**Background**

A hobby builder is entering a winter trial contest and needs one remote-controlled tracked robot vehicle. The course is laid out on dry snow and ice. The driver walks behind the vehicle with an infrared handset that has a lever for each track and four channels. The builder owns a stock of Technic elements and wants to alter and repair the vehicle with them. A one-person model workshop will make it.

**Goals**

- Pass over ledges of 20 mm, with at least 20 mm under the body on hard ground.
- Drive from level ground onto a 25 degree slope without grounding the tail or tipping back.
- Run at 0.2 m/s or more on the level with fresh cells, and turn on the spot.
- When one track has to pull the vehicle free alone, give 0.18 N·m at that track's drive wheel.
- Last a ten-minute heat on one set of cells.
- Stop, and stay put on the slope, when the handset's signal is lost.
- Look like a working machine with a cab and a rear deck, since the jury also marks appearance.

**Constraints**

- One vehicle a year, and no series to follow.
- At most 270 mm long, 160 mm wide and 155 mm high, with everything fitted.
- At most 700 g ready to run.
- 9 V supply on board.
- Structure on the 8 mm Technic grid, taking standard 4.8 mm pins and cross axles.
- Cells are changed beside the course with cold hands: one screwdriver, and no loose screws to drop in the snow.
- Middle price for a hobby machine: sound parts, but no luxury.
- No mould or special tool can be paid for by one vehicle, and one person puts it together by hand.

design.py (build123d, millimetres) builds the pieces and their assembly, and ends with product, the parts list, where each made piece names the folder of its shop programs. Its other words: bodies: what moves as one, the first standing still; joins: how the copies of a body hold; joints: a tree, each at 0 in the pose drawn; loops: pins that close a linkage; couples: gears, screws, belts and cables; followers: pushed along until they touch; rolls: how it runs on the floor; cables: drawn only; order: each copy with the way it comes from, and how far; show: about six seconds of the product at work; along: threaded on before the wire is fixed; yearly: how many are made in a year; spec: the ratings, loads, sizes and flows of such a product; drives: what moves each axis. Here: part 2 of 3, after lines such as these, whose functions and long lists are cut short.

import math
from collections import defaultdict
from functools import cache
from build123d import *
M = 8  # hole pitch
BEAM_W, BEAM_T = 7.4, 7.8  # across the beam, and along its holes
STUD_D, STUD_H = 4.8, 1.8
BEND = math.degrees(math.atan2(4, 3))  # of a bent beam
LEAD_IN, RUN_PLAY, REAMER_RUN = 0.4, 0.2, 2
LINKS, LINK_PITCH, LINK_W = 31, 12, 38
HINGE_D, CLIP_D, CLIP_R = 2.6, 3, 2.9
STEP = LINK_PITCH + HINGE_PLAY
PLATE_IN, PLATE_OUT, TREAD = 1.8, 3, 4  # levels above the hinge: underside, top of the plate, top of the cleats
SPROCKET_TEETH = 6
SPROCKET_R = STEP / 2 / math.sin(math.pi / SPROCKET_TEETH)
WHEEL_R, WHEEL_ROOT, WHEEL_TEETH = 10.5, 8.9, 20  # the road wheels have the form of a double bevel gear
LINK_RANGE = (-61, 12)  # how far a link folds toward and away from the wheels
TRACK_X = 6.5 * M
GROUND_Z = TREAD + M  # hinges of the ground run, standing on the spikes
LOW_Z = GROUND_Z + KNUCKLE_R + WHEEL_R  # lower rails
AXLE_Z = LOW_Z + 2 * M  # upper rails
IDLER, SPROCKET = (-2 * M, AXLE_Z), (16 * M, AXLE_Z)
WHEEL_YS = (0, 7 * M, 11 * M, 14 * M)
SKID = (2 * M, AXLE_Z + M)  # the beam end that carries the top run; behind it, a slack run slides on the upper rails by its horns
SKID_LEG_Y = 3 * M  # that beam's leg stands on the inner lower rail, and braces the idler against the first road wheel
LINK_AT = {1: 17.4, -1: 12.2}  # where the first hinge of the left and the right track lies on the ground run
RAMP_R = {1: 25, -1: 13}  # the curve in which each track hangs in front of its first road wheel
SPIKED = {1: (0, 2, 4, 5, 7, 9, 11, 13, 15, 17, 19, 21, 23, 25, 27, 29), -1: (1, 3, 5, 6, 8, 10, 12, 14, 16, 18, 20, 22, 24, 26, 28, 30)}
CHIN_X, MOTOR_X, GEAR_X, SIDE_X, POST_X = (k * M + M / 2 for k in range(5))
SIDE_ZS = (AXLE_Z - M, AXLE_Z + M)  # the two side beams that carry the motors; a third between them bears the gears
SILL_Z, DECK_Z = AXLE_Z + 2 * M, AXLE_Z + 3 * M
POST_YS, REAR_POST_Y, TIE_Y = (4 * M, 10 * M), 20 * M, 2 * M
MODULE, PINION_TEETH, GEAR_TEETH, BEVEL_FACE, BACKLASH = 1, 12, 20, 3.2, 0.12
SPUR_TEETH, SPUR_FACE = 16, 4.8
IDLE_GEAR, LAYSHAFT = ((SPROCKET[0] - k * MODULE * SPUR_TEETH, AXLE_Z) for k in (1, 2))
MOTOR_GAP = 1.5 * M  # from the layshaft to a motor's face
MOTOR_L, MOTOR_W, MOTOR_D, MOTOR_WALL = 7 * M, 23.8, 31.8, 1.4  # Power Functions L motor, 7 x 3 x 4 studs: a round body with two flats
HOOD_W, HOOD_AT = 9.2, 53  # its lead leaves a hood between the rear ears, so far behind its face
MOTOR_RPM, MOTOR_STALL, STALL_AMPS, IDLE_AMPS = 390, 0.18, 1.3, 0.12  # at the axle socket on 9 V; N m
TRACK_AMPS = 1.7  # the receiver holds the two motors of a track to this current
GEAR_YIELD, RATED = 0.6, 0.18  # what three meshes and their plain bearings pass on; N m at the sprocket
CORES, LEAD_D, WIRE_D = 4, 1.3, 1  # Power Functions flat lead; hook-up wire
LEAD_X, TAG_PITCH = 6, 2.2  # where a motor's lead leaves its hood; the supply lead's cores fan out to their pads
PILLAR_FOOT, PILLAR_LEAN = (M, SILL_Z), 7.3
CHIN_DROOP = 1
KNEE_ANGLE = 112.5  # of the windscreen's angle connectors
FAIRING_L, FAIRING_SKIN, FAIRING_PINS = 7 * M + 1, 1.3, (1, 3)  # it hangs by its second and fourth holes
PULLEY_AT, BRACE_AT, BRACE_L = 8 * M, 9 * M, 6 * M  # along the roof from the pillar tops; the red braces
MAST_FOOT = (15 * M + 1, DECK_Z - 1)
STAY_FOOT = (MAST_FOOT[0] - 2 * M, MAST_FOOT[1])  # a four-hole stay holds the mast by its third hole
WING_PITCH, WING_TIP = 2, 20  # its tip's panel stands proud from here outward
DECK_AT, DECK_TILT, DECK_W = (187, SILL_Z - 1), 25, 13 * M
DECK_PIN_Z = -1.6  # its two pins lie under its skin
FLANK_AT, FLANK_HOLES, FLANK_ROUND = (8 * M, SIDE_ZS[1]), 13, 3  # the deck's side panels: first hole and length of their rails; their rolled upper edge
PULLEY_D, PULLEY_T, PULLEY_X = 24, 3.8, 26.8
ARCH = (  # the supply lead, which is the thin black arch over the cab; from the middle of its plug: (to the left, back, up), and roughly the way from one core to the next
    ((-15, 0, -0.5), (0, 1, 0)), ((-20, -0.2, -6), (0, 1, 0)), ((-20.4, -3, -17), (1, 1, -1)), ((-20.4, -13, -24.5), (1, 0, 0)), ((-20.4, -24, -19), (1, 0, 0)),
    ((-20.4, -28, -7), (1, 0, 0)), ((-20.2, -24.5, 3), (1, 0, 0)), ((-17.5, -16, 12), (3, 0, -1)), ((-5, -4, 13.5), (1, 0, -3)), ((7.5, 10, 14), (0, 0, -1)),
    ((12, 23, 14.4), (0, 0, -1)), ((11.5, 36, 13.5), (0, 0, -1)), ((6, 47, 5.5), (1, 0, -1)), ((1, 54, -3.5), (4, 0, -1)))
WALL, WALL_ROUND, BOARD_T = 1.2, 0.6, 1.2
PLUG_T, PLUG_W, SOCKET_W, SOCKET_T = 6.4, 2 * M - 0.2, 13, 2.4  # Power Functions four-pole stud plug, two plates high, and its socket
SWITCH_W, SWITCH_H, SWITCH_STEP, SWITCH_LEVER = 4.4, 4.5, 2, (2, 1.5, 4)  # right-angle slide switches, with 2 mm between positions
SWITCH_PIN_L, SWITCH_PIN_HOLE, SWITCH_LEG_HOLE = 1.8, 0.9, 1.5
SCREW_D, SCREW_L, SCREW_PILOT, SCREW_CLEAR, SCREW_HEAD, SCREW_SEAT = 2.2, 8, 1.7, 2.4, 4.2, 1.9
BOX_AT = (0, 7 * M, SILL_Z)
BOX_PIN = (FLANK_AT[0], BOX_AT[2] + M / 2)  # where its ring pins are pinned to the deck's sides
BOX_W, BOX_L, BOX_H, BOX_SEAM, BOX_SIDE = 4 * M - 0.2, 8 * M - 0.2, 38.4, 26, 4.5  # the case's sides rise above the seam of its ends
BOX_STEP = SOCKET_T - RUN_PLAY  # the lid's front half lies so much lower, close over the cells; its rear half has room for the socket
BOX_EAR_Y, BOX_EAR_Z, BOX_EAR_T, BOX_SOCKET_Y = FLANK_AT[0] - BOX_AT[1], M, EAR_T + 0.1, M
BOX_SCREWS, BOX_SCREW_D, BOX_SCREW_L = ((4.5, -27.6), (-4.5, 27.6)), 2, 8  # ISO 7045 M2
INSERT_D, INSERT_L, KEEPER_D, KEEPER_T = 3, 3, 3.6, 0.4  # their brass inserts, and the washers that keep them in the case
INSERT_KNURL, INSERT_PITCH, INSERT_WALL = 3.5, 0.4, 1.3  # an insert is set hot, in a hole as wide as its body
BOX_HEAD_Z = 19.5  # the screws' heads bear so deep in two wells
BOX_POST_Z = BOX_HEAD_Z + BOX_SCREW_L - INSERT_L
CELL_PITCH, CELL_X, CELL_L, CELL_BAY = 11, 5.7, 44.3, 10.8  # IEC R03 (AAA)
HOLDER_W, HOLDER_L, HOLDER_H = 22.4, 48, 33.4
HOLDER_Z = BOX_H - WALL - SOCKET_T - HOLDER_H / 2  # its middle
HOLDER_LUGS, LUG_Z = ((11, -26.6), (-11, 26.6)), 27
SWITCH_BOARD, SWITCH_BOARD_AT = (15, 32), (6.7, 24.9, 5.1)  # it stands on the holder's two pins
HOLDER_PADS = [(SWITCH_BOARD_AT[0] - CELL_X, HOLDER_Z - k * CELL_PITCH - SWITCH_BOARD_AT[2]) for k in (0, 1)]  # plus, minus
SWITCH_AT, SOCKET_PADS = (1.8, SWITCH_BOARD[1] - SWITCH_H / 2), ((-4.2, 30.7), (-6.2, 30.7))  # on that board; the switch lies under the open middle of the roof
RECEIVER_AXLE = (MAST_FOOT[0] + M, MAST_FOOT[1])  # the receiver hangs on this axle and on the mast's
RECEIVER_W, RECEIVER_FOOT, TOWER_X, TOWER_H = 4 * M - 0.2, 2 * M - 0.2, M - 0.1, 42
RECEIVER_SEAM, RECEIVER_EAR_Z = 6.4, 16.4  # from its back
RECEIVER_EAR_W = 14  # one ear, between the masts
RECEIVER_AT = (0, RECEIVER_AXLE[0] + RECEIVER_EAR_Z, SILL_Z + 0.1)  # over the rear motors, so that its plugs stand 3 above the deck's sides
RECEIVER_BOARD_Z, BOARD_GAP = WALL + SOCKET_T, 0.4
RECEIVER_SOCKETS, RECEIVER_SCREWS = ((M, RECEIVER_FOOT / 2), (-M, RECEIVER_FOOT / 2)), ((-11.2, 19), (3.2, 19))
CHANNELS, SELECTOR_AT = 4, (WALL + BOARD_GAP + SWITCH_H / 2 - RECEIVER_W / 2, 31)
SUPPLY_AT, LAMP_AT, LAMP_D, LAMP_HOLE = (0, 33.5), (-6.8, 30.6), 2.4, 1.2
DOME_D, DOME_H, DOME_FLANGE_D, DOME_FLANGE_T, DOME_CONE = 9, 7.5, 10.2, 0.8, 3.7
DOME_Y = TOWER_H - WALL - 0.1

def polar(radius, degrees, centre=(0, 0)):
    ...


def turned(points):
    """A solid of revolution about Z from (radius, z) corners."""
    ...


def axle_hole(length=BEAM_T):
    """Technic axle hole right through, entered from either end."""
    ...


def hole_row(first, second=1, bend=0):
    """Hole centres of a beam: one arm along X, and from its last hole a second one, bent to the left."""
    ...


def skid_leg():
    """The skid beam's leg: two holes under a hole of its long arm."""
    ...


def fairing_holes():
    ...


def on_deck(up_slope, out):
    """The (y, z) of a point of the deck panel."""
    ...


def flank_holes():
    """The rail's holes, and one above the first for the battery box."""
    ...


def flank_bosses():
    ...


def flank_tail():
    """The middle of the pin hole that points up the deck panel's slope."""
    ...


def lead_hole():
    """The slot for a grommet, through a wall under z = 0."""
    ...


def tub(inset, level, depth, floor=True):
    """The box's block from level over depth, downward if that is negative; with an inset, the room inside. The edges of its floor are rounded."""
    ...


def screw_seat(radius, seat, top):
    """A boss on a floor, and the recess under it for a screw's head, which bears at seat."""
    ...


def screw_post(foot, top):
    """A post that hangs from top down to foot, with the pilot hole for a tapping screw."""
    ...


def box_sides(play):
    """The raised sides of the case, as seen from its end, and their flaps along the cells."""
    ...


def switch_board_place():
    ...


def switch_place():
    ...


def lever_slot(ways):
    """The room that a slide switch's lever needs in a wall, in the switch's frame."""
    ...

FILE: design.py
def stud_holes():
    """Four holes through a wall at z = 0, for the studs of a socket."""
    with BuildPart() as part:
        with GridLocations(M, M, 2, 2):
            Cylinder((STUD_D + RUN_PLAY) / 2, 2 * WALL)
    return part.part


def lid_top(y):
    """The lid's height ahead of its step or behind it."""
    return BOX_H - BOX_STEP * (y < 0)


def lid_block(inset):
    """The lid's block, with its step; with an inset, the room inside."""
    with BuildPart() as part:
        add(tub(inset, BOX_SEAM, BOX_H - inset - BOX_SEAM))
        split(bisect_by=Plane.ZX.offset(inset))
        add(tub(inset, BOX_SEAM, BOX_H - BOX_STEP - inset - BOX_SEAM))
    return part.part


def make_box_lid():
    """It carries the cell holder, the board and the socket; its skirt is short at the sides, where the cells go in."""
    post, bore = INSERT_D / 2 + INSERT_WALL, INSERT_D / 2 - 0.1
    seat, rows = BOX_POST_Z + INSERT_L + 1, [(k - 3.5) * M for k in range(7)]
    with BuildPart() as part:
        add(lid_block(0))
        add(lid_block(WALL), mode=Mode.SUBTRACT)
        add(box_sides(RUN_PLAY), mode=Mode.SUBTRACT)
        with Locations(*[(0, y, lid_top(y)) for y in rows]), GridLocations(M, 0, 4, 1):
            Cylinder(STUD_D / 2, STUD_H, align=(Align.CENTER, Align.CENTER, Align.MIN))
        # openings for the socket's studs and the switch, hollow posts for the inserts, tied to the end walls, and posts for the holder
        with Locations((0, BOX_SOCKET_Y, BOX_H), (0, BOX_SOCKET_Y, BOX_H + WALL)):
            add(stud_holes(), mode=Mode.SUBTRACT)
        with Locations(switch_place()):
            add(lever_slot(2), mode=Mode.SUBTRACT)
        for x, y in BOX_SCREWS:
            top = lid_top(y) - WALL
            with Locations((x, y)):
                add(turned([(0, top), (bore, top), (bore, seat), (INSERT_D / 2, seat), (INSERT_D / 2, BOX_POST_Z), (post, BOX_POST_Z), (post, top + 0.2), (0, top + 0.2)]))
            with BuildSketch(Plane.XY.offset(top)), Locations((x, math.copysign(BOX_L / 2 - WALL - 0.7, y))):
                Rectangle(3.6, 2)
            extrude(amount=BOX_SEAM + 0.2 - top)
        for x, y in HOLDER_LUGS:
            with Locations((x, y)):
                add(screw_post(LUG_Z, lid_top(y) - WALL))
    return part.part


def cell_places():
    """(x, z) of each cell from the middle of the holder, and the way its minus end points."""
    return [(side * CELL_X, row * CELL_PITCH, side * (1 if row else -1)) for side in (1, -1) for row in (-1, 0, 1)]


def make_cell_holder():
    with BuildPart() as part:
        Box(HOLDER_W, HOLDER_L, HOLDER_H)
        with BuildSketch(Plane.XZ):
            for x, z, _ in cell_places():
                SlotCenterPoint((2 * x, z), (x, z), CELL_BAY)
        extrude(amount=HOLDER_L / 2 - 0.9, both=True, mode=Mode.SUBTRACT)
        with Locations(*[(x, 0, z) for x, z, _ in cell_places()]):
            Cylinder(1.02, HOLDER_L, rotation=(90, 0, 0), mode=Mode.SUBTRACT)
        with BuildSketch(Plane.XY.offset(LUG_Z - HOLDER_Z)), Locations(*HOLDER_LUGS):
            Rectangle(2 * SCREW_D + 0.4, 2 * (HOLDER_LUGS[1][1] - HOLDER_L / 2) + 0.2)
            Circle(SCREW_CLEAR / 2, mode=Mode.SUBTRACT)
        extrude(amount=-WALL)
    return part.part


def make_cell_contacts():
    """A dome for each pole, riveted into the end walls, and two pins for the board; the links that put the cells in series are left out"""
    wall = HOLDER_L / 2 - 0.9
    with BuildPart() as part:
        for x, z, _ in cell_places():
            with Locations(*[Location((x, way * wall, z), (way * 90, 0, 0)) for way in (1, -1)]):
                add(turned([(0, -0.9), (1, -0.9), (1, 0), (4, 0), (4, 0.3), (2, 0.3), (1, wall - CELL_L / 2), (0, wall - CELL_L / 2)]))
        with BuildSketch(Plane.XZ.offset(-wall)), Locations((CELL_X, 0), (CELL_X, -CELL_PITCH)):
            Circle(WIRE_D / 2)
        extrude(amount=wall - SWITCH_BOARD_AT[1] - BOARD_T - 1)
    return part.part


def make_cell():
    r = 5.15
    return turned([(0, 0), (r - 0.4, 0), (r, 0.5), (r, CELL_L - 1.7), (r - 0.4, CELL_L - 1.2), (1.85, CELL_L - 1.2), (1.85, CELL_L), (0, CELL_L)])


def make_switch_board():
    with BuildPart() as part:
        Box(*SWITCH_BOARD, BOARD_T, align=(Align.CENTER, Align.MIN, Align.MIN))
        with Locations(*HOLDER_PADS):
            Cylinder(WIRE_D / 2 + 0.1, 2 * BOARD_T, mode=Mode.SUBTRACT)
        with Locations(SWITCH_AT):
            add(switch_holes(2), mode=Mode.SUBTRACT)
    return part.part


def switch_pins(ways):
    return [(SWITCH_STEP * (k - ways / 2), 0) for k in range(ways + 1)]


def switch_legs(ways):
    return [(way * (SWITCH_STEP * ways / 2 + 2.1), 0) for way in (-1, 1)]


def switch_holes(ways):
    """The holes that a slide switch needs in a board."""
    with BuildPart() as part:
        for points, diameter in ((switch_pins(ways), SWITCH_PIN_HOLE), (switch_legs(ways), SWITCH_LEG_HOLE)):
            with Locations(*points):
                Cylinder(diameter / 2, 2 * BOARD_T)
    return part.part


def slide_switch(ways):
    """It lies on z = 0, with its pins and the two legs of its frame under it; its lever points to -Y and slides along X."""
    travel = (ways - 1) * SWITCH_STEP
    with BuildPart() as part:
        Box(travel + 6.6, SWITCH_H, SWITCH_W, align=(Align.CENTER, Align.CENTER, Align.MIN))
        for points, section in ((switch_pins(ways), (0.6, 0.4)), (switch_legs(ways), (0.3, 1.1))):
            with Locations(*points):
                Box(*section, SWITCH_PIN_L, align=(Align.CENTER, Align.CENTER, Align.MAX))
        with Locations((0, -SWITCH_H / 2, SWITCH_W / 2)):
            Box(SWITCH_LEVER[0] + travel + RUN_PLAY, 2, SWITCH_LEVER[1] + RUN_PLAY, mode=Mode.SUBTRACT)
    return part.part


def switch_lever(ways):
    """At the -X end of its travel."""
    along_travel, across, length = SWITCH_LEVER
    with BuildPart() as part:
        with Locations(((1 - ways) * SWITCH_STEP / 2, 0.9 - SWITCH_H / 2, SWITCH_W / 2)):
            Box(along_travel, length + 0.9, across, align=(Align.CENTER, Align.MAX, Align.CENTER))
    return part.part


def make_switch():
    return slide_switch(2)


def make_switch_knob():
    return switch_lever(2)


def make_selector():
    return slide_switch(CHANNELS)


def make_selector_knob():
    return switch_lever(CHANNELS)


def make_socket():
    """Its plate lies behind a wall, which takes the pull of the plugs; its studs stand through it, above z = 0. The solder pins are left out"""
    with BuildPart() as part:
        with Locations((0, 0, -WALL)):
            Box(SOCKET_W, SOCKET_W, SOCKET_T, align=(Align.CENTER, Align.CENTER, Align.MAX))
            with GridLocations(M, M, 2, 2):
                Cylinder(STUD_D / 2, WALL + STUD_H, align=(Align.CENTER, Align.CENTER, Align.MIN))
    return part.part


def make_plug():
    with BuildPart() as part:
        Box(PLUG_W, PLUG_W, PLUG_T, align=(Align.CENTER, Align.CENTER, Align.MIN))
        with Locations((0, 0, PLUG_T)), GridLocations(M, M, 2, 2):
            Cylinder(STUD_D / 2, STUD_H, align=(Align.CENTER, Align.CENTER, Align.MIN))
        with GridLocations(M, M, 2, 2):
            Cylinder(STUD_D / 2 - 0.02, 2 * STUD_H + 0.2, mode=Mode.SUBTRACT)
    return part.part


def make_screw():
    r = SCREW_D / 2
    return turned([(0, -SCREW_L), (0.2, -SCREW_L), (r, 1.8 - SCREW_L), (r, 0), (SCREW_HEAD / 2, 0), (SCREW_HEAD / 2, 1.06), (1.4, 1.83), (0, 1.83)])


def make_box_screw():
    r = BOX_SCREW_D / 2
    return turned([(0, -BOX_SCREW_L), (r - 0.25, -BOX_SCREW_L), (r, 0.25 - BOX_SCREW_L), (r, 0), (2 * r, 0), (2 * r, 0.72), (1.2, 1.6), (0, 1.6)])


def ring(bore, outside, length):
    """It hangs under z = 0."""
    return turned([(bore / 2, 0), (outside / 2, 0), (outside / 2, -length), (bore / 2, -length)])


def make_insert():
    """Its body; the knurl, which melts into the lid, is left out"""
    return ring(BOX_SCREW_D, INSERT_D, INSERT_L)


def make_keeper():
    return ring(BOX_SCREW_D - 0.04, KEEPER_D, KEEPER_T)


# ---------------------------------------------------------------- receiver: X across, Y up, Z forward from its back
def receiver_corners(inset, top=TOWER_H):
    """A foot as wide as two sockets, and a tower on it."""
    x, tower, foot = RECEIVER_W / 2 - inset, TOWER_X - inset, RECEIVER_FOOT - inset
    return [(-x, inset), (x, inset), (x, foot), (tower, foot), (tower, top - inset), (-x, top - inset)]


def receiver_half(way, inset=0):
    """What lies in front of the seam (1) or behind it (-1); with an inset, the room inside."""
    with BuildPart() as part:
        with BuildSketch(Plane.XY.offset(RECEIVER_SEAM)) as plan:
            Polygon(*receiver_corners(inset), align=None)
            fillet(plan.vertices(), 0.8)
        extrude(amount=way * (RECEIVER_SEAM - inset))
        fillet(part.edges().group_by(Axis.Z)[-1 if way > 0 else 0], WALL_ROUND)
    return part.part


def selector_place():
    return Location((*SELECTOR_AT, RECEIVER_BOARD_Z + BOARD_T), -90)


def receiver_openings():
    """The dome's hole and the selector's slot, which both lie in the seam."""
    with BuildPart() as part:
        with Locations((0, TOWER_H, RECEIVER_SEAM)):
            Cylinder((DOME_D + RUN_PLAY) / 2, 3 * WALL, rotation=(90, 0, 0))
        with Locations(selector_place()):
            add(lever_slot(CHANNELS))
    return part.part


def receiver_holes():
    """The two axle holes of its ear, as their middle and their angle about X."""
    return [((0, z - RECEIVER_AT[2], RECEIVER_AT[1] - y), clock) for (y, z), clock in ((MAST_FOOT, -MAST_LEAN), (RECEIVER_AXLE, 0))]


def make_receiver_base():
    """The front half, with an ear for two axles, the posts that clamp the board, and the slot for the supply lead."""
    front, r = 2 * RECEIVER_SEAM, BEAM_W / 2
    _, up, tip = receiver_holes()[0][0]
    with BuildPart() as part:
        add(receiver_half(1))
        add(receiver_half(1, WALL), mode=Mode.SUBTRACT)
        with BuildSketch(Plane.YZ):
            Polygon((WALL, front), (RECEIVER_FOOT - WALL, front), (up + r, tip), (up - r, tip), align=None)
            with Locations((up, tip)):
                Circle(r)
        extrude(amount=RECEIVER_EAR_W / 2, both=True)
        with Locations(*[Location(centre, (clock, 0, 0)) * Rot(Y=90) for centre, clock in receiver_holes()]):
            add(axle_hole(RECEIVER_EAR_W), mode=Mode.SUBTRACT)
        with Locations(*RECEIVER_SCREWS):
            add(screw_post(RECEIVER_BOARD_Z + BOARD_T, front - WALL))
        with Locations((*SUPPLY_AT, front)):
            add(lead_hole(), mode=Mode.SUBTRACT)
        add(receiver_openings(), mode=Mode.SUBTRACT)
    return part.part


def make_receiver_cover():
    """The back half, with the holes for the studs of both sockets and for the lamp."""
    boss, recess = screw_seat(SCREW_HEAD / 2 + 1.8, SCREW_SEAT, RECEIVER_BOARD_Z)
    with BuildPart() as part:
        add(receiver_half(-1))
        add(receiver_half(-1, WALL), mode=Mode.SUBTRACT)
        with Locations(*RECEIVER_SCREWS):
            add(boss)
            add(recess, mode=Mode.SUBTRACT)
        with Locations(*RECEIVER_SOCKETS):
            add(stud_holes(), mode=Mode.SUBTRACT)
        with Locations(LAMP_AT):
            Cylinder(LAMP_D / 2, 2 * WALL, mode=Mode.SUBTRACT)
        add(receiver_openings(), mode=Mode.SUBTRACT)
    return part.part


def dome_hollow():
    top, bore = DOME_H - DOME_CONE - WALL, DOME_D / 2 - WALL
    return turned([(0, -DOME_FLANGE_T), (bore, -DOME_FLANGE_T), (bore, top), (0, top)])


def make_receiver_dome():
    """Clear to infrared. The cone sunk in its top is a mirror by total reflection: it turns light from all round down onto the detector.
    Its flange, under z = 0, is shut in between the housing and the edge of the board."""
    r = DOME_D / 2
    with BuildPart() as part:
        add(turned([(0, -DOME_FLANGE_T), (DOME_FLANGE_D / 2, -DOME_FLANGE_T), (DOME_FLANGE_D / 2, 0), (r, 0), (r, DOME_H), (DOME_CONE, DOME_H), (0, DOME_H - DOME_CONE)]))
        add(dome_hollow(), mode=Mode.SUBTRACT)
    return part.part


def board_corners():
    return receiver_corners(WALL + BOARD_GAP, DOME_Y - DOME_FLANGE_T - 0.1 + WALL + BOARD_GAP)


def make_receiver_board():
    with BuildPart() as part:
        with BuildSketch() as plan:
            Polygon(*board_corners(), align=None)
            fillet(plan.vertices(), 1)
            with Locations(*RECEIVER_SCREWS):
                Circle(SCREW_CLEAR / 2, mode=Mode.SUBTRACT)
            with Locations(LAMP_AT):
                Circle(LAMP_HOLE / 2, mode=Mode.SUBTRACT)
        extrude(amount=BOARD_T)
        with Locations(Location(SELECTOR_AT, -90)):
            add(switch_holes(CHANNELS), mode=Mode.SUBTRACT)
    return part.part


# ---------------------------------------------------------------- the lie of a track
def heading(a, b):
    return math.degrees(math.atan2(b[1] - a[1], b[0] - a[0]))


def halve(test, low, high):
    """The value between low and high at which test turns true."""
    for _ in range(30):
        middle = (low + high) / 2
        low, high = (low, middle) if test(middle) else (middle, high)
    return low


def hinge_line(ramp, bight):
    """The line of the hinges as (length, point at a distance) pieces: up the ramp, over idler, skid and sprocket, down round the slack bight and forward along the ground."""
    ride = LOW_Z - GROUND_Z
    rounds = [((WHEEL_YS[0], GROUND_Z + ramp), ramp), (IDLER, SPROCKET_R), (SKID, BEAM_W / 2 + CLIP_R + 0.1), (SPROCKET, SPROCKET_R), ((bight, LOW_Z), ride)]
    pairs = list(zip(rounds, rounds[1:] + rounds[:1]))
    leaves = [heading(a, b) + math.degrees(math.acos((r - s) / math.dist(a, b))) for (a, r), (b, s) in pairs]
    pieces = []
    for k, ((a, r), (b, s)) in enumerate(pairs):
        start, end = polar(r, leaves[k], a), polar(s, leaves[k], b)
        pieces.append((r * math.radians((leaves[k - 1] - leaves[k]) % 360), lambda t, a=a, r=r, first=leaves[k - 1]: polar(r, first - math.degrees(t / r), a)))
        pieces.append((math.dist(start, end), lambda t, start=start, way=leaves[k] - 90: polar(t, way, start)))
    return pieces


@cache
def hinges(side, gone=0):
    """All hinges of a track when the vehicle has gone forward so far; the bight behind the last wheel takes up the slack."""
    def laid(bight):
        pieces = hinge_line(RAMP_R[side], bight)
        total = sum(length for length, _ in pieces)

        def at(run):
            run %= total
            for length, point in pieces:
                if run <= length:
                    break
                run -= length
            return point(run)

        runs = [WHEEL_YS[0] - LINK_AT[side] - gone]
        for _ in range(LINKS):
            here = at(runs[-1])
            runs.append(halve(lambda run: math.dist(here, at(run)) > STEP, runs[-1] + STEP - 0.01, runs[-1] + STEP + 2))
        return [at(run) for run in runs[:-1]], total > runs[-1] - runs[0]

    return laid(halve(lambda bight: laid(bight)[1], WHEEL_YS[-1] - M, SPROCKET[0] + M))[0]


def folded(degrees, period=360):
    return (degrees + period / 2) % period - period / 2


def tooth_angle(points, centre):
    """Where a sprocket stands: one of its notches is under the hinge that lies deepest in it."""
    return heading(centre, min(points, key=lambda point: math.dist(point, centre)))


def bends(points):
    ways = [heading(a, b) for a, b in zip(points, points[1:] + points[:1])]
    return [folded(way - ways[k - 1]) for k, way in enumerate(ways)]


# ---------------------------------------------------------------- where the cab's pieces meet, as (y, z)
def meeting(a, r, b, s, side):
    """The point r from a and s from b, to the left (1) or right (-1) of the line from a to b."""
    d = math.dist(a, b)
    return polar(r, heading(a, b) + side * math.degrees(math.acos((r * r + d * d - s * s) / (2 * r * d))), a)


def pillar(hole):
    return polar(hole * M, 90 - PILLAR_LEAN, PILLAR_FOOT)


def roof(back):
    return polar(back, ROOF_TILT, pillar(6))


STAY_TOP = meeting(MAST_FOOT, 2 * M, STAY_FOOT, 3 * M, -1)
MAST_LEAN = 90 - heading(MAST_FOOT, STAY_TOP)
MAST_HOLES = hole_row(7, 3, -BEND)
BRACE_FOOT = polar(M, 90 - MAST_LEAN, MAST_FOOT)
BRACE_TOP = meeting(pillar(6), BRACE_AT, BRACE_FOOT, BRACE_L, 1)
ROOF_TILT = heading(pillar(6), BRACE_TOP)
PULLEY = roof(PULLEY_AT)
WING = polar(math.hypot(*MAST_HOLES[-1]), 90 - MAST_LEAN + heading((0, 0), MAST_HOLES[-1]), MAST_FOOT)
WING_CLOCK = 90 - MAST_LEAN - BEND
STRUT_ANGLE = 180 + CHIN_DROOP - BEND  # the lower struts carry on the chin's line
SCREEN_ANGLE = STRUT_ANGLE + KNEE_ANGLE - 180
CHIN = polar(2 * M, STRUT_ANGLE, polar(2 * M, 180 + CHIN_DROOP, (TIE_Y, SIDE_ZS[0])))
BROW = roof(-3 * M)
KNEE = polar(math.dist(CHIN, BROW) * math.sin(math.radians(heading(CHIN, BROW) - SCREEN_ANGLE)) / math.sin(math.radians(KNEE_ANGLE)), STRUT_ANGLE, CHIN)
NOSE = polar(math.dist(CHIN, KNEE) / 2, STRUT_ANGLE, CHIN)

# ---------------------------------------------------------------- the pieces
YELLOW, BLACK, RED, BLUE, WHITE, TAN = "#f2c418 plastic", "#141414 plastic", "#c8202c plastic", "#1a55a8 plastic", "#f2f0ec plastic", "#dcc596 plastic"
GREY, DARK, ORANGE, LIME = "#a9adb1 plastic", "#5c6063 plastic", "#f0791e plastic", "#93bd2e plastic"
CHARCOAL = "#3a3d3c plastic"
SINTERED, ABS, NYLON, ACETAL = "PA12", "ABS", "PA6", "acetal (POM)"
BEAMS = (2, 3, 4, 5, 6, 7, 9, 15)
MADE = {  # name: folder, material, finish
    **{f"Beam {n}": (f"beam_{n}", SINTERED, YELLOW) for n in BEAMS},
    "Black beam 4": ("beam_4", SINTERED, BLACK), "Black beam 6": ("beam_6", SINTERED, BLACK), "Red beam 7": ("beam_7", SINTERED, RED),
    "White beam 4": ("beam_4", SINTERED, WHITE), "White beam 9": ("beam_9", SINTERED, WHITE),
    "Stay": ("stay", SINTERED, YELLOW), "L beam": ("skid_beam", SINTERED, YELLOW), "Black L beam": ("l_beam", SINTERED, BLACK),
    "Bent beam": ("bent_beam", SINTERED, YELLOW), "Chin beam": ("chin_beam", SINTERED, YELLOW),
    "Track link": ("track_link", SINTERED, DARK), "Sprocket": ("sprocket", SINTERED, BLACK), "Road wheel": ("road_wheel", SINTERED, CHARCOAL),
    "Left fairing": ("left_fairing", SINTERED, WHITE), "Right fairing": ("right_fairing", SINTERED, WHITE),
    "Left wing": ("left_wing", SINTERED, DARK), "Right wing": ("right_wing", SINTERED, DARK),
    "Left deck side": ("left_flank", SINTERED, YELLOW), "Right deck side": ("right_flank", SINTERED, YELLOW), "Deck panel": ("deck_panel", SINTERED, YELLOW),
    "Box case": ("box_case", SINTERED, DARK), "Box lid": ("box_lid", SINTERED, GREY), "Switch board": ("switch_board", "FR4", "green"),
    "Receiver base": ("receiver_base", SINTERED, DARK), "Receiver cover": ("receiver_cover", SINTERED, GREY),
    "Receiver dome": ("receiver_dome", "resin", "#3a1218 plastic"), "Receiver board": ("receiver_board", "FR4", "green"),
}
AXLE_GRAMS = 0.15  # for each 8 mm
ELEMENTS = {  # name: shape, what it is sold as, material, finish, grams
    **{name: ("pin", "pin with friction ridges 2780", NYLON, finish, 0.16) for name, finish in (("Pin", BLACK), ("Spike", BLACK), ("Blue pin", BLUE))},
    **{name: ("long_pin", "long pin with friction ridges 6558", NYLON, finish, 0.25) for name, finish in (("Long pin", BLUE), ("Black long pin", BLACK))},
    **{name: ("wheel_pin", "smooth long pin 32556", NYLON, finish, 0.25) for name, finish in (("Wheel pin", GREY), ("Tan wheel pin", TAN))},
    "Ring pin": ("ring_pin", "pin with pin hole 15100", NYLON, BLACK, 0.33),
    **{f"{name} {n}": (f"axle_{n}", f"cross axle {n}L", ACETAL, finish, round(n * AXLE_GRAMS, 2)) for name, finish, lengths in (("Axle", BLACK, range(2, 9)), ("Tan axle", TAN, [7]), ("Blue axle", BLUE, [6])) for n in lengths},
    "Bush": ("bush", "bush 3713", NYLON, GREY, 0.14), "Orange spacer": ("spacer", "beam 1 x 1 18654", ABS, ORANGE, 0.2),
    "Spur gear": ("spur_gear", "spur gear, 16 teeth, module 1, with axle hole", NYLON, BLACK, 0.7), "Idle gear": ("idle_gear", "spur gear, 16 teeth, module 1, with round bore", ACETAL, DARK, 0.7),
    "Bevel gear": ("bevel_gear", "bevel gear, 20 teeth, module 1", NYLON, TAN, 0.9), "Pinion": ("pinion", "bevel gear, 12 teeth, module 1", ACETAL, BLACK, 0.4),
    "Pulley": ("pulley", "wedge belt wheel 4185", ABS, LIME, 0.7),
    **{name: ("end_connector", "angle connector no. 1 32013", ABS, finish, 0.45) for name, finish in (("Lamp connector", GREY), ("End connector", BLACK))},
    "Knee connector": ("knee_connector", "angle connector no. 5 32015", ABS, BLACK, 0.7),
    **{name: ("elbow_connector", "angle connector no. 6 32014", ABS, finish, 0.65) for name, finish in (("Grey elbow", GREY), ("Dark elbow", CHARCOAL))},
    **{name: ("sleeve", "axle joiner 59443", ABS, finish, 0.4) for name, finish in (("Red sleeve", RED), ("Black sleeve", BLACK))},
    "Corner connector": ("corner_connector", "axle connector with axle hole 32039", ABS, RED, 0.4), "Cross block": ("cross_block", "cross block with two pin holes 42003", ABS, YELLOW, 0.8),
}
MOTOR = f"LEGO Power Functions L motor 88003, geared DC motor with thermal protector and flat lead, 9 V, {MOTOR_RPM} rpm, {STALL_AMPS} A and {MOTOR_STALL} N m at stall"
HOLDER = "battery holder 6 x AAA, 48 x 33 x 22, strip contacts, two lugs, board pins, 9 V"
SLIDE_SWITCH = "slide switch SPDT, 8.6 x 4.4, 2 mm travel, lever 4, right angle, short pins"
SELECTOR = "slide switch SP4T, 4 positions, 12.6 x 4.4, 2 mm travel, lever 4, right angle, short pins"
BOUGHT = {
    **{name: {"bought": f"LEGO Technic {sold_as}", "material": material, "finish": finish, "grams": grams} for name, (_, sold_as, material, finish, grams) in ELEMENTS.items()},
    "Motor": {"bought": MOTOR, "material": ABS, "finish": GREY, "grams": 38.5},
    "Motor output": {"bought": MOTOR, "material": ACETAL, "finish": ORANGE, "grams": 1},
    "Cell holder": {"bought": HOLDER, "material": "PP", "finish": BLACK, "grams": 8},
    "Cell contacts": {"bought": HOLDER, "material": "spring steel, nickel plated", "finish": "nickel", "grams": 2},
    "Cell": {"bought": "CELL AAA", "grams": 11.5},
    "Switch": {"bought": SLIDE_SWITCH, "material": "zinc steel", "finish": "zinc steel", "grams": 0.4},
    "Switch knob": {"bought": SLIDE_SWITCH, "material": "POM", "finish": ORANGE, "grams": 0.04},
    "Selector": {"bought": SELECTOR, "material": "zinc steel", "finish": "zinc steel", "grams": 0.6},
    "Selector knob": {"bought": SELECTOR, "material": "POM", "finish": ORANGE, "grams": 0.04},
    "Socket": {"bought": "four-pole stud socket for mounting behind a 1.2 mm wall, Power Functions pattern, 9 V 3 A", "material": "PC", "finish": GREY, "grams": 0.9},
    "Plug": {"bought": "four-pole stacking stud plug on a flat lead, Power Functions pattern, 9 V 3 A", "material": "PC", "finish": DARK, "grams": 2.5},
    "Grommet": {"bought": "snap-in strain-relief grommet that grips a flat lead 5.2 x 1.3, for a slot 6.6 x 2.7 in a 1.2 to 1.5 mm wall", "material": "TPE", "finish": "black rubber", "grams": 0.05},
    "Screw": {"bought": f"TAPPING {SCREW_D}x{SCREW_L}"},
    "Box screw": {"bought": f"ISO7045 M{BOX_SCREW_D}x{BOX_SCREW_L}"},
    "Insert": {"bought": f"heat-set insert M{BOX_SCREW_D} x {INSERT_L}, {INSERT_KNURL} over the knurl, for a hole of {INSERT_D}", "material": "brass", "finish": "brass", "grams": 0.12,
               "threads": [{"male": False, "d": BOX_SCREW_D, "pitch": INSERT_PITCH, "from": [0, 0, 0], "to": [0, 0, -INSERT_L]}]},
    "Retaining washer": {"bought": "retaining washer for captive M2 screws, 3.6 x 0.4, grips the thread", "material": "PA6", "finish": WHITE, "grams": 0.01},
}

BOUGHT_SHAPES = {
    **{name: entry[0] for name, entry in ELEMENTS.items()},
    "Motor": "motor", "Motor output": "motor_output", "Cell holder": "cell_holder", "Cell contacts": "cell_contacts", "Cell": "cell", "Switch": "switch", "Switch knob": "switch_knob",
    "Selector": "selector", "Selector knob": "selector_knob", "Socket": "socket", "Plug": "plug", "Grommet": "grommet", "Screw": "screw", "Box screw": "box_screw", "Insert": "insert", "Retaining washer": "keeper",
}
SHAPES = {**{name: entry[0] for name, entry in MADE.items()}, **BOUGHT_SHAPES}


# Holes of each shape, as (centre, "round" or "cross"), and the studs of each pin or axle along X, as (from, to, what it does in a round hole).
def row(points, crossed=()):
    return [((*point, 0), "cross" if k in crossed else "round") for k, point in enumerate(points)]


def arms(*angles):
    return row([(0, 0), *[polar(M, angle) for angle in angles]], range(1, 3))


HOLES = {
    **{f"beam_{n}": row(hole_row(n)) for n in BEAMS},
    "stay": row(hole_row(4), [0]), "l_beam": row(hole_row(4, 2, 90)), "bent_beam": row(hole_row(7, 3, BEND), (0, 8)), "chin_beam": row(hole_row(3, 3, BEND), (0, 4)),
    "skid_beam": row(hole_row(4, 2, 90) + skid_leg()),
    **{shape: row([(0, 0)]) for shape in ("road_wheel", "idle_gear", "ring_pin")},
    **{shape: row([(0, 0)], [0]) for shape in ("bush", "spur_gear", "sprocket", "pulley", "cross_block")},
    "bevel_gear": [((0, 0, -M), "cross")], "pinion": [((0, 0, M / 4 - MOTOR_GAP), "cross")], "motor_output": [((0, 0, -M / 2), "cross")],
    "end_connector": arms(0), "knee_connector": arms(0, KNEE_ANGLE), "elbow_connector": arms(0, 90),
    "sleeve": row([(-M / 2, 0), (M / 2, 0)], (0, 1)), "corner_connector": row([(0, 0), (M, 0)], (0, 1)),
    "track_link": [((x, LINK_PITCH / 2, TREAD - BEAM_T / 2), "round") for x in (-M, M)],
    **{f"{side}_fairing": [((way * x, y, -BEAM_T / 2), "round") for x, y in fairing_holes()] for side, way in (("left", 1), ("right", -1))},
    **{f"{side}_flank": [((0, *point), "round") for point in [*flank_holes(), flank_tail()]] for side in ("left", "right")},
    "left_wing": row([(M / 2, 0)], [0]), "right_wing": row([(-M / 2, 0)], [0]),
    "deck_panel": [((x, 0, DECK_PIN_Z), "round") for x in (-SIDE_X, SIDE_X)],
    "motor": [((x, y, z), "round") for x in (-M, M) for y in (-M, M) for z in (-M / 2, M / 2 - MOTOR_L)],
    "box_case": [((way * GEAR_X, BOX_EAR_Y, BOX_EAR_Z + M / 2), "round") for way in (1, -1)],
    "receiver_base": [(centre, "cross") for centre, _ in receiver_holes()],
}
STUDS = {
    "pin": [(-M, M, "snap")], "long_pin": [(-M, 0, "snap"), (0, M, "press"), (M, 2 * M, "snap")], "wheel_pin": [(-M, 2 * M, "snap")], "ring_pin": [(M / 2, 1.5 * M, "snap")],
    **{f"axle_{n}": [(-n * M / 2, n * M / 2, None)] for n in range(2, 9)},
}

# ---------------------------------------------------------------- building instructions
places, body_of, joins, steps = defaultdict(list), {}, [], defaultdict(list)
joints, couples, followers, loops, drives, end_wheels, cables = [], [], [], [], [], [], []

SIDES = {1: "left", -1: "right"}
ACROSS, UP = Vector(1, 0, 0), Vector(0, 0, 1)
CORE, OUTER, TRACKS, TRIM = "core", "outer", "tracks", "trim"  # the stages of assembly
RUN, FRAMES = 7, 8


def add_copy(piece, place, body="chassis"):
    places[piece].append(place)
    copy = f"{piece}-{len(places[piece])}"
    body_of[copy] = body
    return copy


def step(stage, copies, way=None, travel=3 * M, rank=0):
    steps[stage].append((rank, {"put": copies, **({"from": [round(v, 6) for v in way], "travel": travel} if way else {})}))


def put(stage, piece, place, way=None, travel=3 * M, body="chassis", rank=0):
    copy = add_copy(piece, place, body)
    step(stage, [copy], way, travel, rank)
    return copy


def layer(x):
    """Stage, way in and rank of what lies at x: the core is stacked from right to left, the rest goes on from the inside out."""
    if abs(x) <= SIDE_X:
        return {"stage": CORE, "way": ACROSS, "rank": x}
    return {"stage": OUTER, "way": ACROSS * math.copysign(1, x), "rank": abs(x)}


def along(angle):
    return Vector(0, *polar(1, angle))


def lying(x, point, angle=0, face=1):
    """A place whose Z runs across the vehicle, and whose X lies at angle from rearward toward upward."""
    return Plane((x, *point), along(angle), ACROSS * face).location


def crossing(x, point, way=1, angle=90):
    """A place whose X runs across the vehicle."""
    return Plane((x, *point), ACROSS * way, along(angle)).location


def beam(piece, x, point, angle=0, face=1, body="chassis"):
    return put(piece=piece, place=lying(x, point, angle, face), body=body, **layer(x))


def pins(piece, x, points, way=1, clock=90):
    """Pins whose collars lie at x."""
    for point in points:
        put(piece=piece, place=crossing(x, point, way, clock), **layer(x))


def shaft(piece, x, point, clock, reach, body="chassis"):
    """An axle across the vehicle, pushed in from the side as far out as reach."""
    return put(piece=piece, place=crossing(x, point, angle=clock), body=body, travel=9 * M, **layer(reach))


def sprocket_in(s, centre, clock, wheel_y, body):
    """A sprocket goes between the rails edgeways, so that its teeth enter the waist of the nearest road wheel."""
    return put(OUTER, "Sprocket", lying(s * TRACK_X, centre, clock), along(heading((wheel_y, LOW_Z), centre)), body=body, rank=TRACK_X + 0.1)


def hinge(name, on, at, axis, **more):
    joints.append({"name": name, "type": "hinge", "on": on, "moves": name, "at": list(at), "axis": list(axis), **more})


def gear_motor(name, face, clock):
    """A motor with its pinion, built aside; it comes out once that side of the frame is pulled off its pins. clock: the pinion's angle about the motor's axis."""
    out, axis = f"{name} output", face.z_axis.direction
    at = lambda z: face * Location((0, 0, z), clock)
    unit = [add_copy("Motor", face), add_copy("Motor output", at(0), out)]
    step(name, unit)
    hinge(out, "chassis", face.position, axis)
    put(name, "Axle 2", at(-0.1) * Rot(Y=90), axis, body=out)
    pinion = put(name, "Pinion", at(MOTOR_GAP), axis, body=out)
    step(CORE, [f"@{name}"], ACROSS, 4 * M, face.position.X)
    return out, pinion, unit


def drive_side(s):
    """Sprocket axle, three spur gears between the side frame and the inner rail, and the layshaft with its bevel gear and two motors."""
    drive, idle, lay = (f"{SIDES[s]} {name}" for name in ("drive", "idle gear", "layshaft"))
    clock = tooth_angle(hinges(s), SPROCKET)
    wheels = []
    for body, piece, centre, angle in ((drive, "Spur gear", SPROCKET, clock), (idle, "Idle gear", IDLE_GEAR, 180 / SPUR_TEETH - clock), (lay, "Spur gear", LAYSHAFT, clock)):
        hinge(body, "chassis", (s * POST_X, *centre), ACROSS)
        wheels.append(beam(piece, s * POST_X, centre, angle, body=body))
    couples.append({"follows": idle, "drive": drive, "ratio": -1, "between": [wheels[1], wheels[0]]})
    couples.append({"follows": lay, "drive": idle, "ratio": -1, "between": [wheels[2], wheels[1]]})
    sprocket = sprocket_in(s, SPROCKET, clock, WHEEL_YS[-1], drive)
    shaft("Axle 5", s * (TRACK_X - M), SPROCKET, clock, s * (TRACK_X + 1), drive)
    pins("Wheel pin", s * (SIDE_X + M / 2), [IDLE_GEAR], s)
    gear = put(piece="Bevel gear", place=lying(s * MOTOR_X, LAYSHAFT, clock, -s), body=lay, **layer(s * GEAR_X))
    shaft("Axle 4", s * (SIDE_X + M / 2), LAYSHAFT, clock, s * (POST_X + 1), lay)
    ratio = GEAR_TEETH / PINION_TEETH
    motors = []
    for end, toward, contact in (("front", 1, 180), ("rear", -1, 0)):
        face = Plane((s * MOTOR_X, LAYSHAFT[0] - toward * MOTOR_GAP, AXLE_Z), ACROSS * s, (0, toward, 0)).location
        out, pinion, unit = gear_motor(f"{SIDES[s]} {end} motor", face, s * ratio * (clock - contact) + 180 / PINION_TEETH)
        couples.append({"follows": out, "drive": lay, "ratio": s * ratio, "between": [pinion, gear]})
        motors.append(unit)
    limited = MOTOR_STALL * (TRACK_AMPS - len(motors) * IDLE_AMPS) / (STALL_AMPS - IDLE_AMPS)
    drives.append({"joint": drive, "by": motors[0], "rated": RATED, "peak": round(limited * ratio * GEAR_YIELD, 2), "speed": round(6 * MOTOR_RPM / ratio)})
    return sprocket


def frame_side(s):
    """Side beams, posts, sill and the deck's side panel, and the track frame with its wheels."""
    ears = [LAYSHAFT[0] + way * (MOTOR_GAP + back) for way in (-1, 1) for back in (M / 2, MOTOR_L - M / 2)]
    (low, high), inner, outer = SIDE_ZS, TRACK_X - M, TRACK_X + M
    inside, outside = s * (SIDE_X - M / 2), s * (SIDE_X + M / 2)
    # three rows of beams with staggered joints; the lowest stops short, to keep the tail off the ground
    for piece, first, z in (("Beam 15", 0, low), ("Beam 4", 0, AXLE_Z), ("Beam 15", 4, AXLE_Z), ("Beam 6", 0, high), ("Black beam 6", 0, SILL_Z)):
        beam(piece, s * SIDE_X, (TIE_Y + first * M, z))
    put(piece=f"{SIDES[s].title()} deck side", place=Location((s * SIDE_X, *FLANK_AT)), **layer(s * SIDE_X))
    pins("Pin", inside, [(y, z) for y in ears for z in SIDE_ZS if y != REAR_POST_Y and (y not in POST_YS or z == high)])
    if s > 0:
        pins("Pin", 0, [(y, z) for y in ears for z in SIDE_ZS])
    # the posts end level with the upper rails, 7 mm under the slackest top run
    for y in POST_YS:
        beam("Beam 3", s * POST_X, (y, LOW_Z), 90)
        pins("Long pin", outside, [(y, low)], -s)
        pins("Long pin", outside, [(y, AXLE_Z)], s)
        pins("Pin", s * (POST_X + M / 2), [(y, LOW_Z)])
    beam("Beam 2", s * POST_X, (REAR_POST_Y, AXLE_Z), 90)
    pins("Long pin", outside, [(REAR_POST_Y, high)], -s)
    pins("Pin", outside, [(REAR_POST_Y, AXLE_Z)])
    # the front tie, and the sill's upper row, which closes the cab's side up to the fairing
    beam("Black beam 4", s * GEAR_X, (TIE_Y, low), 90)
    beam("Black L beam", s * MOTOR_X, (TIE_Y, low), 90)
    pins("Long pin", s * GEAR_X - M / 2, [(TIE_Y, z) for z in (AXLE_Z, high, SILL_Z)])
    beam("Black L beam", s * GEAR_X, (TIE_Y + 4 * M, DECK_Z), 180)
    pins("Pin", inside, [(TIE_Y + M, SILL_Z)])
    put(piece="Bush", place=crossing(s * GEAR_X, MAST_FOOT, angle=-MAST_LEAN), **layer(s * GEAR_X))
    # track frame: two rails on each side of the wheels
    for x in (inner, outer):
        beam("Beam 15", s * x, (WHEEL_YS[0], LOW_Z))
        beam("Beam 9", s * x, IDLER)
        beam("Beam 9", s * x, SPROCKET, 180)
    beam("L beam", s * TRACK_X, (SKID[0] + 3 * M, AXLE_Z), 180, -1)
    beam("Beam 7", s * TRACK_X, (SKID[0] + 4 * M, AXLE_Z))
    pins("Long pin", s * (inner + M / 2), [(k * M, AXLE_Z) for k in (2, 5, 6, 8, 9)], s)
    pins("Pin", s * (inner + M / 2), [(11 * M, AXLE_Z), (SKID_LEG_Y, AXLE_Z), (SKID_LEG_Y, LOW_Z)])
    pins("Pin", s * (outer - M / 2), [(10 * M, AXLE_Z)])
    pins("Blue pin", s * (outer - M / 2), [LAYSHAFT])
    for k, y in enumerate(WHEEL_YS, 1):
        wheel = f"{SIDES[s]} road wheel {k}"
        pins("Tan wheel pin" if k < 3 else "Wheel pin", s * (inner + M / 2), [(y, LOW_Z)], s)
        copy = beam("Road wheel", s * TRACK_X, (y, LOW_Z), body=wheel)
        if y in (WHEEL_YS[0], WHEEL_YS[-1]):
            end_wheels.append([wheel, copy])
        hinge(wheel, "chassis", (s * TRACK_X, y, LOW_Z), ACROSS)


def track_side(s, sprocket):
    """Idler, links and spikes. Each link hangs on the one behind it, and the last clips onto the first like any other."""
    points, idler, run = hinges(s), f"{SIDES[s]} idler", f"{SIDES[s]} track"
    clock, x = tooth_angle(points, IDLER), s * TRACK_X
    wheel = sprocket_in(s, IDLER, clock, WHEEL_YS[0], idler)
    shaft("Axle 6", x - s * M / 2, IDLER, clock, s * (TRACK_X + 1), idler)
    hinge(idler, "chassis", (x, *IDLER), ACROSS)
    bodies, links = [run] + [f"{SIDES[s]} link {k + 1}" for k in range(1, LINKS)], []
    for k, bend in enumerate(bends(points)):
        place = crossing(x, points[k], angle=heading(points[k], points[(k + 1) % LINKS]) + 90)
        outward = place.z_axis.direction
        links.append(put(TRACKS, "Track link", place, outward, M, bodies[k], -k % LINKS))
        if k:
            hinge(bodies[k], bodies[k - 1], place.position, ACROSS, limp=True, range=[round(limit - bend, 1) for limit in LINK_RANGE])
            joins.append([links[k - 1], links[k], "snap"])
        for hole in (-M, M) * (k in SPIKED[s]):
            put(TRACKS, "Spike", place * Location((hole, LINK_PITCH / 2, TREAD + 0.1)) * Plane((0, 0, 0), (0, 0, 1), (0, 1, 0) if k % 4 else (1, 0, 0)).location, outward, M + 1, bodies[k], LINKS)
    first = (x, *points[0])
    joints.insert(0, {"name": run, "type": "slide", "on": "chassis", "moves": run, "at": first, "axis": (0, 1, 0), "range": (0, RUN * STEP)})
    loops.append({"between": [bodies[-1], run], "at": first, "axis": tuple(ACROSS)})
    followers.append({"joint": run, "between": [links[0], sprocket], "pushed": True})
    followers.append({"joint": idler, "between": [wheel, *[link for link, point in zip(links, points) if math.dist(point, IDLER) < 2 * STEP]], "pushed": True})


def cab_side(s):
    """Chin, pillar, roof, brace, mast and stay, then windscreen, side strut, fairing and wing."""
    beam("Chin beam", s * CHIN_X, (TIE_Y, SIDE_ZS[0]), 180 + CHIN_DROOP, -1)
    beam("Beam 7", s * GEAR_X, PILLAR_FOOT, 90 - PILLAR_LEAN)
    beam("Beam 3", s * CHIN_X, BROW, ROOF_TILT)
    beam("Beam 5", s * MOTOR_X, BROW, ROOF_TILT)
    beam("White beam 4", s * CHIN_X, roof(0), ROOF_TILT)
    beam("Beam 9" if s > 0 else "White beam 9", s * MOTOR_X, roof(2 * M), ROOF_TILT)
    pins("Pin", s * M, [roof(k * M) for k in (-2, 2, 3)])
    pins("Black long pin", s * MOTOR_X - M / 2, [pillar(6)])
    beam("Red beam 7", s * GEAR_X, BRACE_FOOT, heading(BRACE_FOOT, BRACE_TOP))
    beam("Bent beam", s * MOTOR_X, MAST_FOOT, 90 - MAST_LEAN, -1)
    beam("Stay", s * CHIN_X, STAY_FOOT, heading(STAY_FOOT, STAY_TOP))
    pins("Pin", s * M, [STAY_TOP])
    beam("Cross block", s * CHIN_X, WING, WING_CLOCK + 90)
    pins("Pin", s * 2 * M, [PILLAR_FOOT, BRACE_TOP])
    pins("Blue pin", s * 2 * M, [BRACE_FOOT])
    x, side = s * GEAR_X, ACROSS * s
    put(TRIM, "Dark elbow" if s > 0 else "Grey elbow", Plane((x, *CHIN), along(STRUT_ANGLE), along(STRUT_ANGLE).cross(-side)).location, side, M, rank=1)
    put(TRIM, "Axle 3", lying(x, NOSE, STRUT_ANGLE), along(STRUT_ANGLE), 2 * M, rank=2)
    put(TRIM, "Knee connector", lying(x, KNEE, SCREEN_ANGLE, -1), along(STRUT_ANGLE), 2 * M, rank=4)
    put(TRIM, "Axle 4", lying(x, polar(math.dist(KNEE, BROW) / 2, SCREEN_ANGLE, KNEE), SCREEN_ANGLE), along(SCREEN_ANGLE), 2 * M, rank=5)
    put(TRIM, "Corner connector", lying(x, BROW, SCREEN_ANGLE + 180), along(SCREEN_ANGLE), 2 * M, rank=6)
    # side strut with the lamp
    strut, way, length = f"{SIDES[s]} strut", heading(KNEE, pillar(2)), math.dist(KNEE, pillar(2))
    at = lambda share, turn=0: lying(s * SIDE_X, polar(share * length, way, KNEE), way + turn)
    put(strut, "Lamp connector", at(0))
    for piece, place in (("Axle 2", at(0.3)), ("Black sleeve" if s > 0 else "Red sleeve", at(0.5)), ("Axle 2", at(0.7)), ("End connector", at(1, 180))):
        put(strut, piece, place, along(way), 2 * M)
    for point in (KNEE, pillar(2)):
        put(TRIM, "Pin", crossing(s * 3 * M, point), side, M, rank=8)
    step(TRIM, [f"@{strut}"], side, M, 9)
    # fairing, on two ring pins
    back = along(-PILLAR_LEAN)
    for point in (pillar(2 + k) for k in FAIRING_PINS):
        put(TRIM, "Ring pin", Plane((s * SIDE_X, *point), -side, back).location, side, M, rank=10)
        put(TRIM, "Pin", lying(s * SIDE_X, polar(M / 2, -PILLAR_LEAN, point), -PILLAR_LEAN), back, M, rank=11)
    fairing = Plane((s * SIDE_X, *polar(M / 2 + 0.1, -PILLAR_LEAN, pillar(2))), ACROSS, -back).location
    put(TRIM, f"{SIDES[s].title()} fairing", fairing, back, M, rank=12)
    put(TRIM, f"{SIDES[s].title()} wing", crossing(s * 2 * M, WING, angle=90 + WING_PITCH), side, M, rank=13)


def cab_middle():
    pins("Pin", 0, [roof(-M)])
    shaft("Axle 8", 0, (TIE_Y, SIDE_ZS[0]), CHIN_DROOP, SIDE_X + 0.1)
    # mast, stay and receiver sit on axles that end in the blind bosses of the deck's sides
    for point, clock in zip(flank_bosses(), (heading(STAY_FOOT, STAY_TOP), -MAST_LEAN, 90)):
        shaft("Axle 7", 0, point, clock, SIDE_X - 1)
    shaft("Axle 4", 0, CHIN, STRUT_ANGLE, SIDE_X + 0.1)
    shaft("Axle 6", 0, WING, WING_CLOCK, SIDE_X + 0.1)
    put(TRIM, "Beam 6", Plane((-GEAR_X, *NOSE), ACROSS, along(STRUT_ANGLE)).location, along(STRUT_ANGLE), 2 * M, rank=3)
    put(TRIM, "Blue axle 6", crossing(0, BROW, angle=SCREEN_ANGLE), ACROSS, 7 * M, rank=7)
    # the pulley carries no belt: it is trim, and turns with its axle in the two long roof beams
    put(TRIM, "Tan axle 7", crossing(M / 2, PULLEY), ACROSS, 8 * M, "pulley", 0)
    put(TRIM, "Bush", crossing(-GEAR_X, PULLEY), -ACROSS, 2 * M, "pulley", 0.1)
    put(TRIM, "Orange spacer", lying(GEAR_X, PULLEY), ACROSS, 3 * M, "pulley", 0.2)
    put(TRIM, "Pulley", lying(PULLEY_X, PULLEY), ACROSS, M, "pulley", 0.3)
    hinge("pulley", "chassis", (3 * M, *PULLEY), ACROSS)
    for s in SIDES:
        put(TRIM, "Pin", lying(s * SIDE_X, on_deck(-M / 2, DECK_PIN_Z), DECK_TILT), along(DECK_TILT), 4 * M, rank=15)
    put(TRIM, "Deck panel", crossing(0, DECK_AT, angle=90 + DECK_TILT), along(DECK_TILT), 4 * M, rank=16)


def soldered_switch(group, board, piece, place, joint, ways):
    """A slide switch on its board; its own detent keeps it set."""
    body, knob = add_copy(piece, place), add_copy(f"{piece} knob", place, joint)
    step(group, [body, knob], place.z_axis.direction, M)
    joins.append([board, body, "solder"])
    joints.append({"name": joint, "type": "slide", "on": "chassis", "moves": joint, "at": list(place.position), "axis": list(place.x_axis.direction), "range": [0, (ways - 1) * SWITCH_STEP], "holds_by": [knob, body]})


def plug_in(socket, place, plugs, path):
    """The plugs go on when the vehicle is built."""
    under = socket
    for k in range(plugs):
        plug = add_copy("Plug", place * Pos(Z=k * PLUG_T))
        steps[TRIM].append((-3, {"put": [plug], "path": path}))
        joins.append([plug, under, "press"])
        under = plug


def battery_box():
    """It clicks onto two upright pins. A finger reaches its switch through the open middle of the roof.
    To change the cells, pull the plug, the fairings, the pillars with their side struts and the blue axle, swing the roof back on its red braces, stand it up and lift the box out.
    Two captive screws free the case, which leaves all six cells open at the sides of the holder; no wire moves and no piece comes loose."""
    name, at = "battery box", lambda *point: Location(BOX_AT) * Location(point)
    lid = put(name, "Box lid", at(0, 0, 0))
    for point in BOX_SCREWS:
        joins.append([put(name, "Insert", at(*point, BOX_POST_Z) * Rot(X=180), -UP, M), lid, "press"])
    socket = at(0, BOX_SOCKET_Y, BOX_H)
    plug_in(put(name, "Socket", socket, -UP, 5 * M), socket, 1, [[0, 0, 4 * M]])
    holder = at(0, 0, HOLDER_Z)
    contacts = add_copy("Cell contacts", holder)
    step("holder", [add_copy("Cell holder", holder), contacts])
    board = put("switch", "Switch board", Location(BOX_AT) * switch_board_place())
    soldered_switch("switch", board, "Switch", Location(BOX_AT) * switch_place(), "power switch", 2)
    step("holder", ["@switch"], Vector(0, 1, 0), M)
    joins.append([board, contacts, "solder"])
    step(name, ["@holder"], -UP, 5 * M)
    for point in HOLDER_LUGS:
        put(name, "Screw", at(*point, LUG_Z - WALL) * Rot(X=180), -UP, 5 * M)
    for x, z, way in cell_places():
        put(name, "Cell", holder * Location((x, way * CELL_L / 2, z), (way * 90, 0, 0)), ACROSS * x / CELL_X, 3 * M)
    put("battery cover", "Box case", at(0, 0, 0))
    for point in BOX_SCREWS:
        screw = put("battery cover", "Box screw", at(*point, BOX_HEAD_Z) * Rot(X=180), -UP, 5 * M)
        joins.append([put("battery cover", "Retaining washer", at(*point, BOX_POST_Z - 0.2), UP, 4 * M), screw, "press"])
    step(name, ["@battery cover"], -UP, 5 * M)
    for s in SIDES:
        put(name, "Ring pin", lying(s * GEAR_X, BOX_PIN, 90), -UP, 2 * M)
        pins("Pin", s * (SIDE_X - M / 2), [BOX_PIN])
    step(CORE, [f"@{name}"], ACROSS, 8 * M, -MOTOR_X - 1)


def receiver():
    """One receiver drives both tracks. It stands behind the mast, where the driver, who follows, sees its dome and its lamp and reaches its plugs and its channel selector."""
    name, at = "receiver", lambda *point: Location(RECEIVER_AT, (90, 0, 0)) * Location(point)
    fore = Vector(0, -1, 0)
    put(name, "Receiver cover", at(0, 0, 0))
    board = put("receiver circuit", "Receiver board", at(0, 0, RECEIVER_BOARD_Z))
    soldered_switch("receiver circuit", board, "Selector", at(0, 0, 0) * selector_place(), "channel", CHANNELS)
    for point in RECEIVER_SOCKETS:
        place = at(*point, 0) * Rot(X=180)
        socket = put("receiver circuit", "Socket", place, -fore, M)
        joins.append([socket, board, "solder"])
        plug_in(socket, place, 2, [[0, STUD_H + 0.4, 0], [0, 0, 4 * M]])
    step(name, ["@receiver circuit"], fore, 2 * M)
    put(name, "Receiver dome", at(0, DOME_Y, RECEIVER_SEAM) * Rot(X=-90), fore, 2 * M)
    base = put(name, "Receiver base", at(0, 0, 0), fore, 2 * M)
    for point in RECEIVER_SCREWS:
        put(name, "Screw", at(*point, SCREW_SEAT) * Rot(X=180), -fore, 2 * M)
    joins.append([put(name, "Grommet", at(*SUPPLY_AT, 2 * RECEIVER_SEAM - WALL / 2), fore, M), base, "snap"])
    step(CORE, [f"@{name}"], ACROSS, 5 * M, 0.1)


def cable(d, finish, side, way):
    """A cable on the chassis through (point, direction) pairs, mirrored for the right side."""
    flip = lambda x, y, z: Vector(side * x, y, z)
    cables.append({"d": d, "finish": finish, "through": [["chassis", list(flip(*point)), list(flip(*direction).normalized())] for point, direction in way]})


def flat_lead(side, way):
    """Four cores side by side, through (point, direction, the way from one core to the next)."""
    for core in range(CORES):
        cable(LEAD_D, BLACK, side, [(Vector(point) + Vector(beside) * LEAD_D * (core - (CORES - 1) / 2), direction) for point, direction, beside in way])


FORE, AFT, INWARD, FANNED = (0, -1, 0), (0, 1, 0), (-1, 0, 0), (TAG_PITCH / LEAD_D, 0, 0)


def motor_leads(s):
    """Each lead turns up behind its motor's hood and runs inside the deck's side to its plug; the front one lies on the motors' shoulders, under the box's pin and the axles"""
    x, lane = MOTOR_X + LEAD_X, GEAR_X + 1.2
    over, shoulder, under = SILL_Z - 3.2, SILL_Z - 0.7, MAST_FOOT[1] - M / 2  # its levels over the ears, on the motors and under the receiver's axle
    plug_z = RECEIVER_AT[2] + RECEIVER_FOOT / 2
    for end, stacked, bend, sweep in ((-1, 0.5, (over - AXLE_Z) / 2, 135), (1, 1.5, M, 90)):
        y, plug_y, way = LAYSHAFT[0] + end * (MOTOR_GAP + HOOD_AT), RECEIVER_AT[1] + stacked * PLUG_T, []
        for angle in range(0, sweep + 1, 45):
            cos, sin = polar(1, angle)
            drift = (lane - x) / 2 * (end < 0)
            way.append(((x + drift * (1 - cos), y + end * bend * sin, AXLE_Z + bend * (1 - cos)), (drift / bend * sin, end * cos, sin), ACROSS))
        if end < 0:
            way += [((lane, run, shoulder), AFT, ACROSS) for run in (y + 5, BOX_PIN[0], STAY_FOOT[0] + M)]
            way += [((lane, RECEIVER_AXLE[0], under), (0, 1, 0.4), ACROSS), ((lane, plug_y - 6, plug_z), AFT, UP)]
        else:
            way += [((lane - 1.8, y + bend, plug_z - 7), (0.25, 0, 1), ACROSS), ((lane + 0.4, plug_y + 6, plug_z), FORE, UP)]
        flat_lead(s, [*way, ((M + PLUG_W / 2, plug_y, plug_z), INWARD, UP)])


def supply_leads():
    """The receiver's lead hangs in a slack loop on the right of the battery box, rises beside the roof and arches back over it on edge; then it passes between the masts."""
    back, z = RECEIVER_AT[1], RECEIVER_AT[2] + SUPPLY_AT[1]
    plug = Vector(BOX_AT) + Vector(0, BOX_SOCKET_Y, BOX_H + PLUG_T / 2)
    points = [plug - ACROSS * PLUG_W / 2, *[plug + Vector(offset) for offset, _ in ARCH], Vector(0, back - 2 * RECEIVER_SEAM - M / 2, z)]
    way = [(points[0], -ACROSS, AFT)]
    for before, point, after, (_, flat) in zip(points, points[1:], points[2:], ARCH):
        direction = ((point - before).normalized() + (after - point).normalized()).normalized()
        way.append((point, direction, (Vector(flat) - direction * direction.dot(Vector(flat))).normalized()))
    flat_lead(1, [*way, (points[-1], AFT, ACROSS), ((0, back - 2 * RECEIVER_SEAM + 2 * WALL, z), AFT, ACROSS), ((0, back - RECEIVER_BOARD_Z - BOARD_T, z), AFT, FANNED)])
    # in the box, two wires join the socket to the board
    for k, (pad, finish) in enumerate(zip(SOCKET_PADS, (RED, BLACK))):
        end = (Location(BOX_AT) * switch_board_place() * Location(pad)).position
        start, bend = BOX_AT[1] + BOX_SOCKET_Y + (1 - 2 * k) * TAG_PITCH, end.X - SOCKET_W / 2
        cable(WIRE_D, finish, 1, [((SOCKET_W / 2, start, end.Z), ACROSS), ((end.X, start + bend, end.Z), AFT), (end, AFT)])


def pinned():
    """The joins that pins and axles make: a pin clicks into each round hole on it, and an axle is tight in each cross hole."""
    copies = [(f"{piece}-{k}", SHAPES[piece], place) for piece in places for k, place in enumerate(places[piece], 1)]
    holes = [(copy, kind, tuple((place * Pos(*centre)).position)) for copy, shape, place in copies for centre, kind in HOLES.get(shape, ())]
    found = []
    for copy, shape, place in copies:
        origin, axis = tuple(place.position), tuple(place.x_axis.direction)
        for other, kind, centre in holes if shape in STUDS else ():
            run = sum((c - o) * a for c, o, a in zip(centre, origin, axis))
            if math.dist(centre, origin) ** 2 - run * run < 0.1:
                found += [[copy, other, "press" if kind == "cross" else grip] for start, end, grip in STUDS[shape] if start < run < end and (grip or kind == "cross")]
    return found


def driven(distance):
    """All joints of both tracks when the vehicle has gone forward by distance."""
    move, turned_by = {"roll": distance}, distance / STEP * 360 / SPROCKET_TEETH
    for s, side in SIDES.items():
        start, now = hinges(s), hinges(s, distance)
        move[f"{side} track"] = distance
        move.update({f"{side} road wheel {k}": math.degrees(distance / WHEEL_R) for k in range(2, len(WHEEL_YS))})
        for name, centre in (("drive", SPROCKET), ("idler", IDLER)):
            move[f"{side} {name}"] = turned_by + folded(tooth_angle(now, centre) - tooth_angle(start, centre) - turned_by, 360 / SPROCKET_TEETH)
        move.update({f"{side} link {k + 1}": after - before for k, (before, after) in enumerate(zip(bends(start), bends(now))) if k})
    return {name: round(value, 3) for name, value in move.items()}
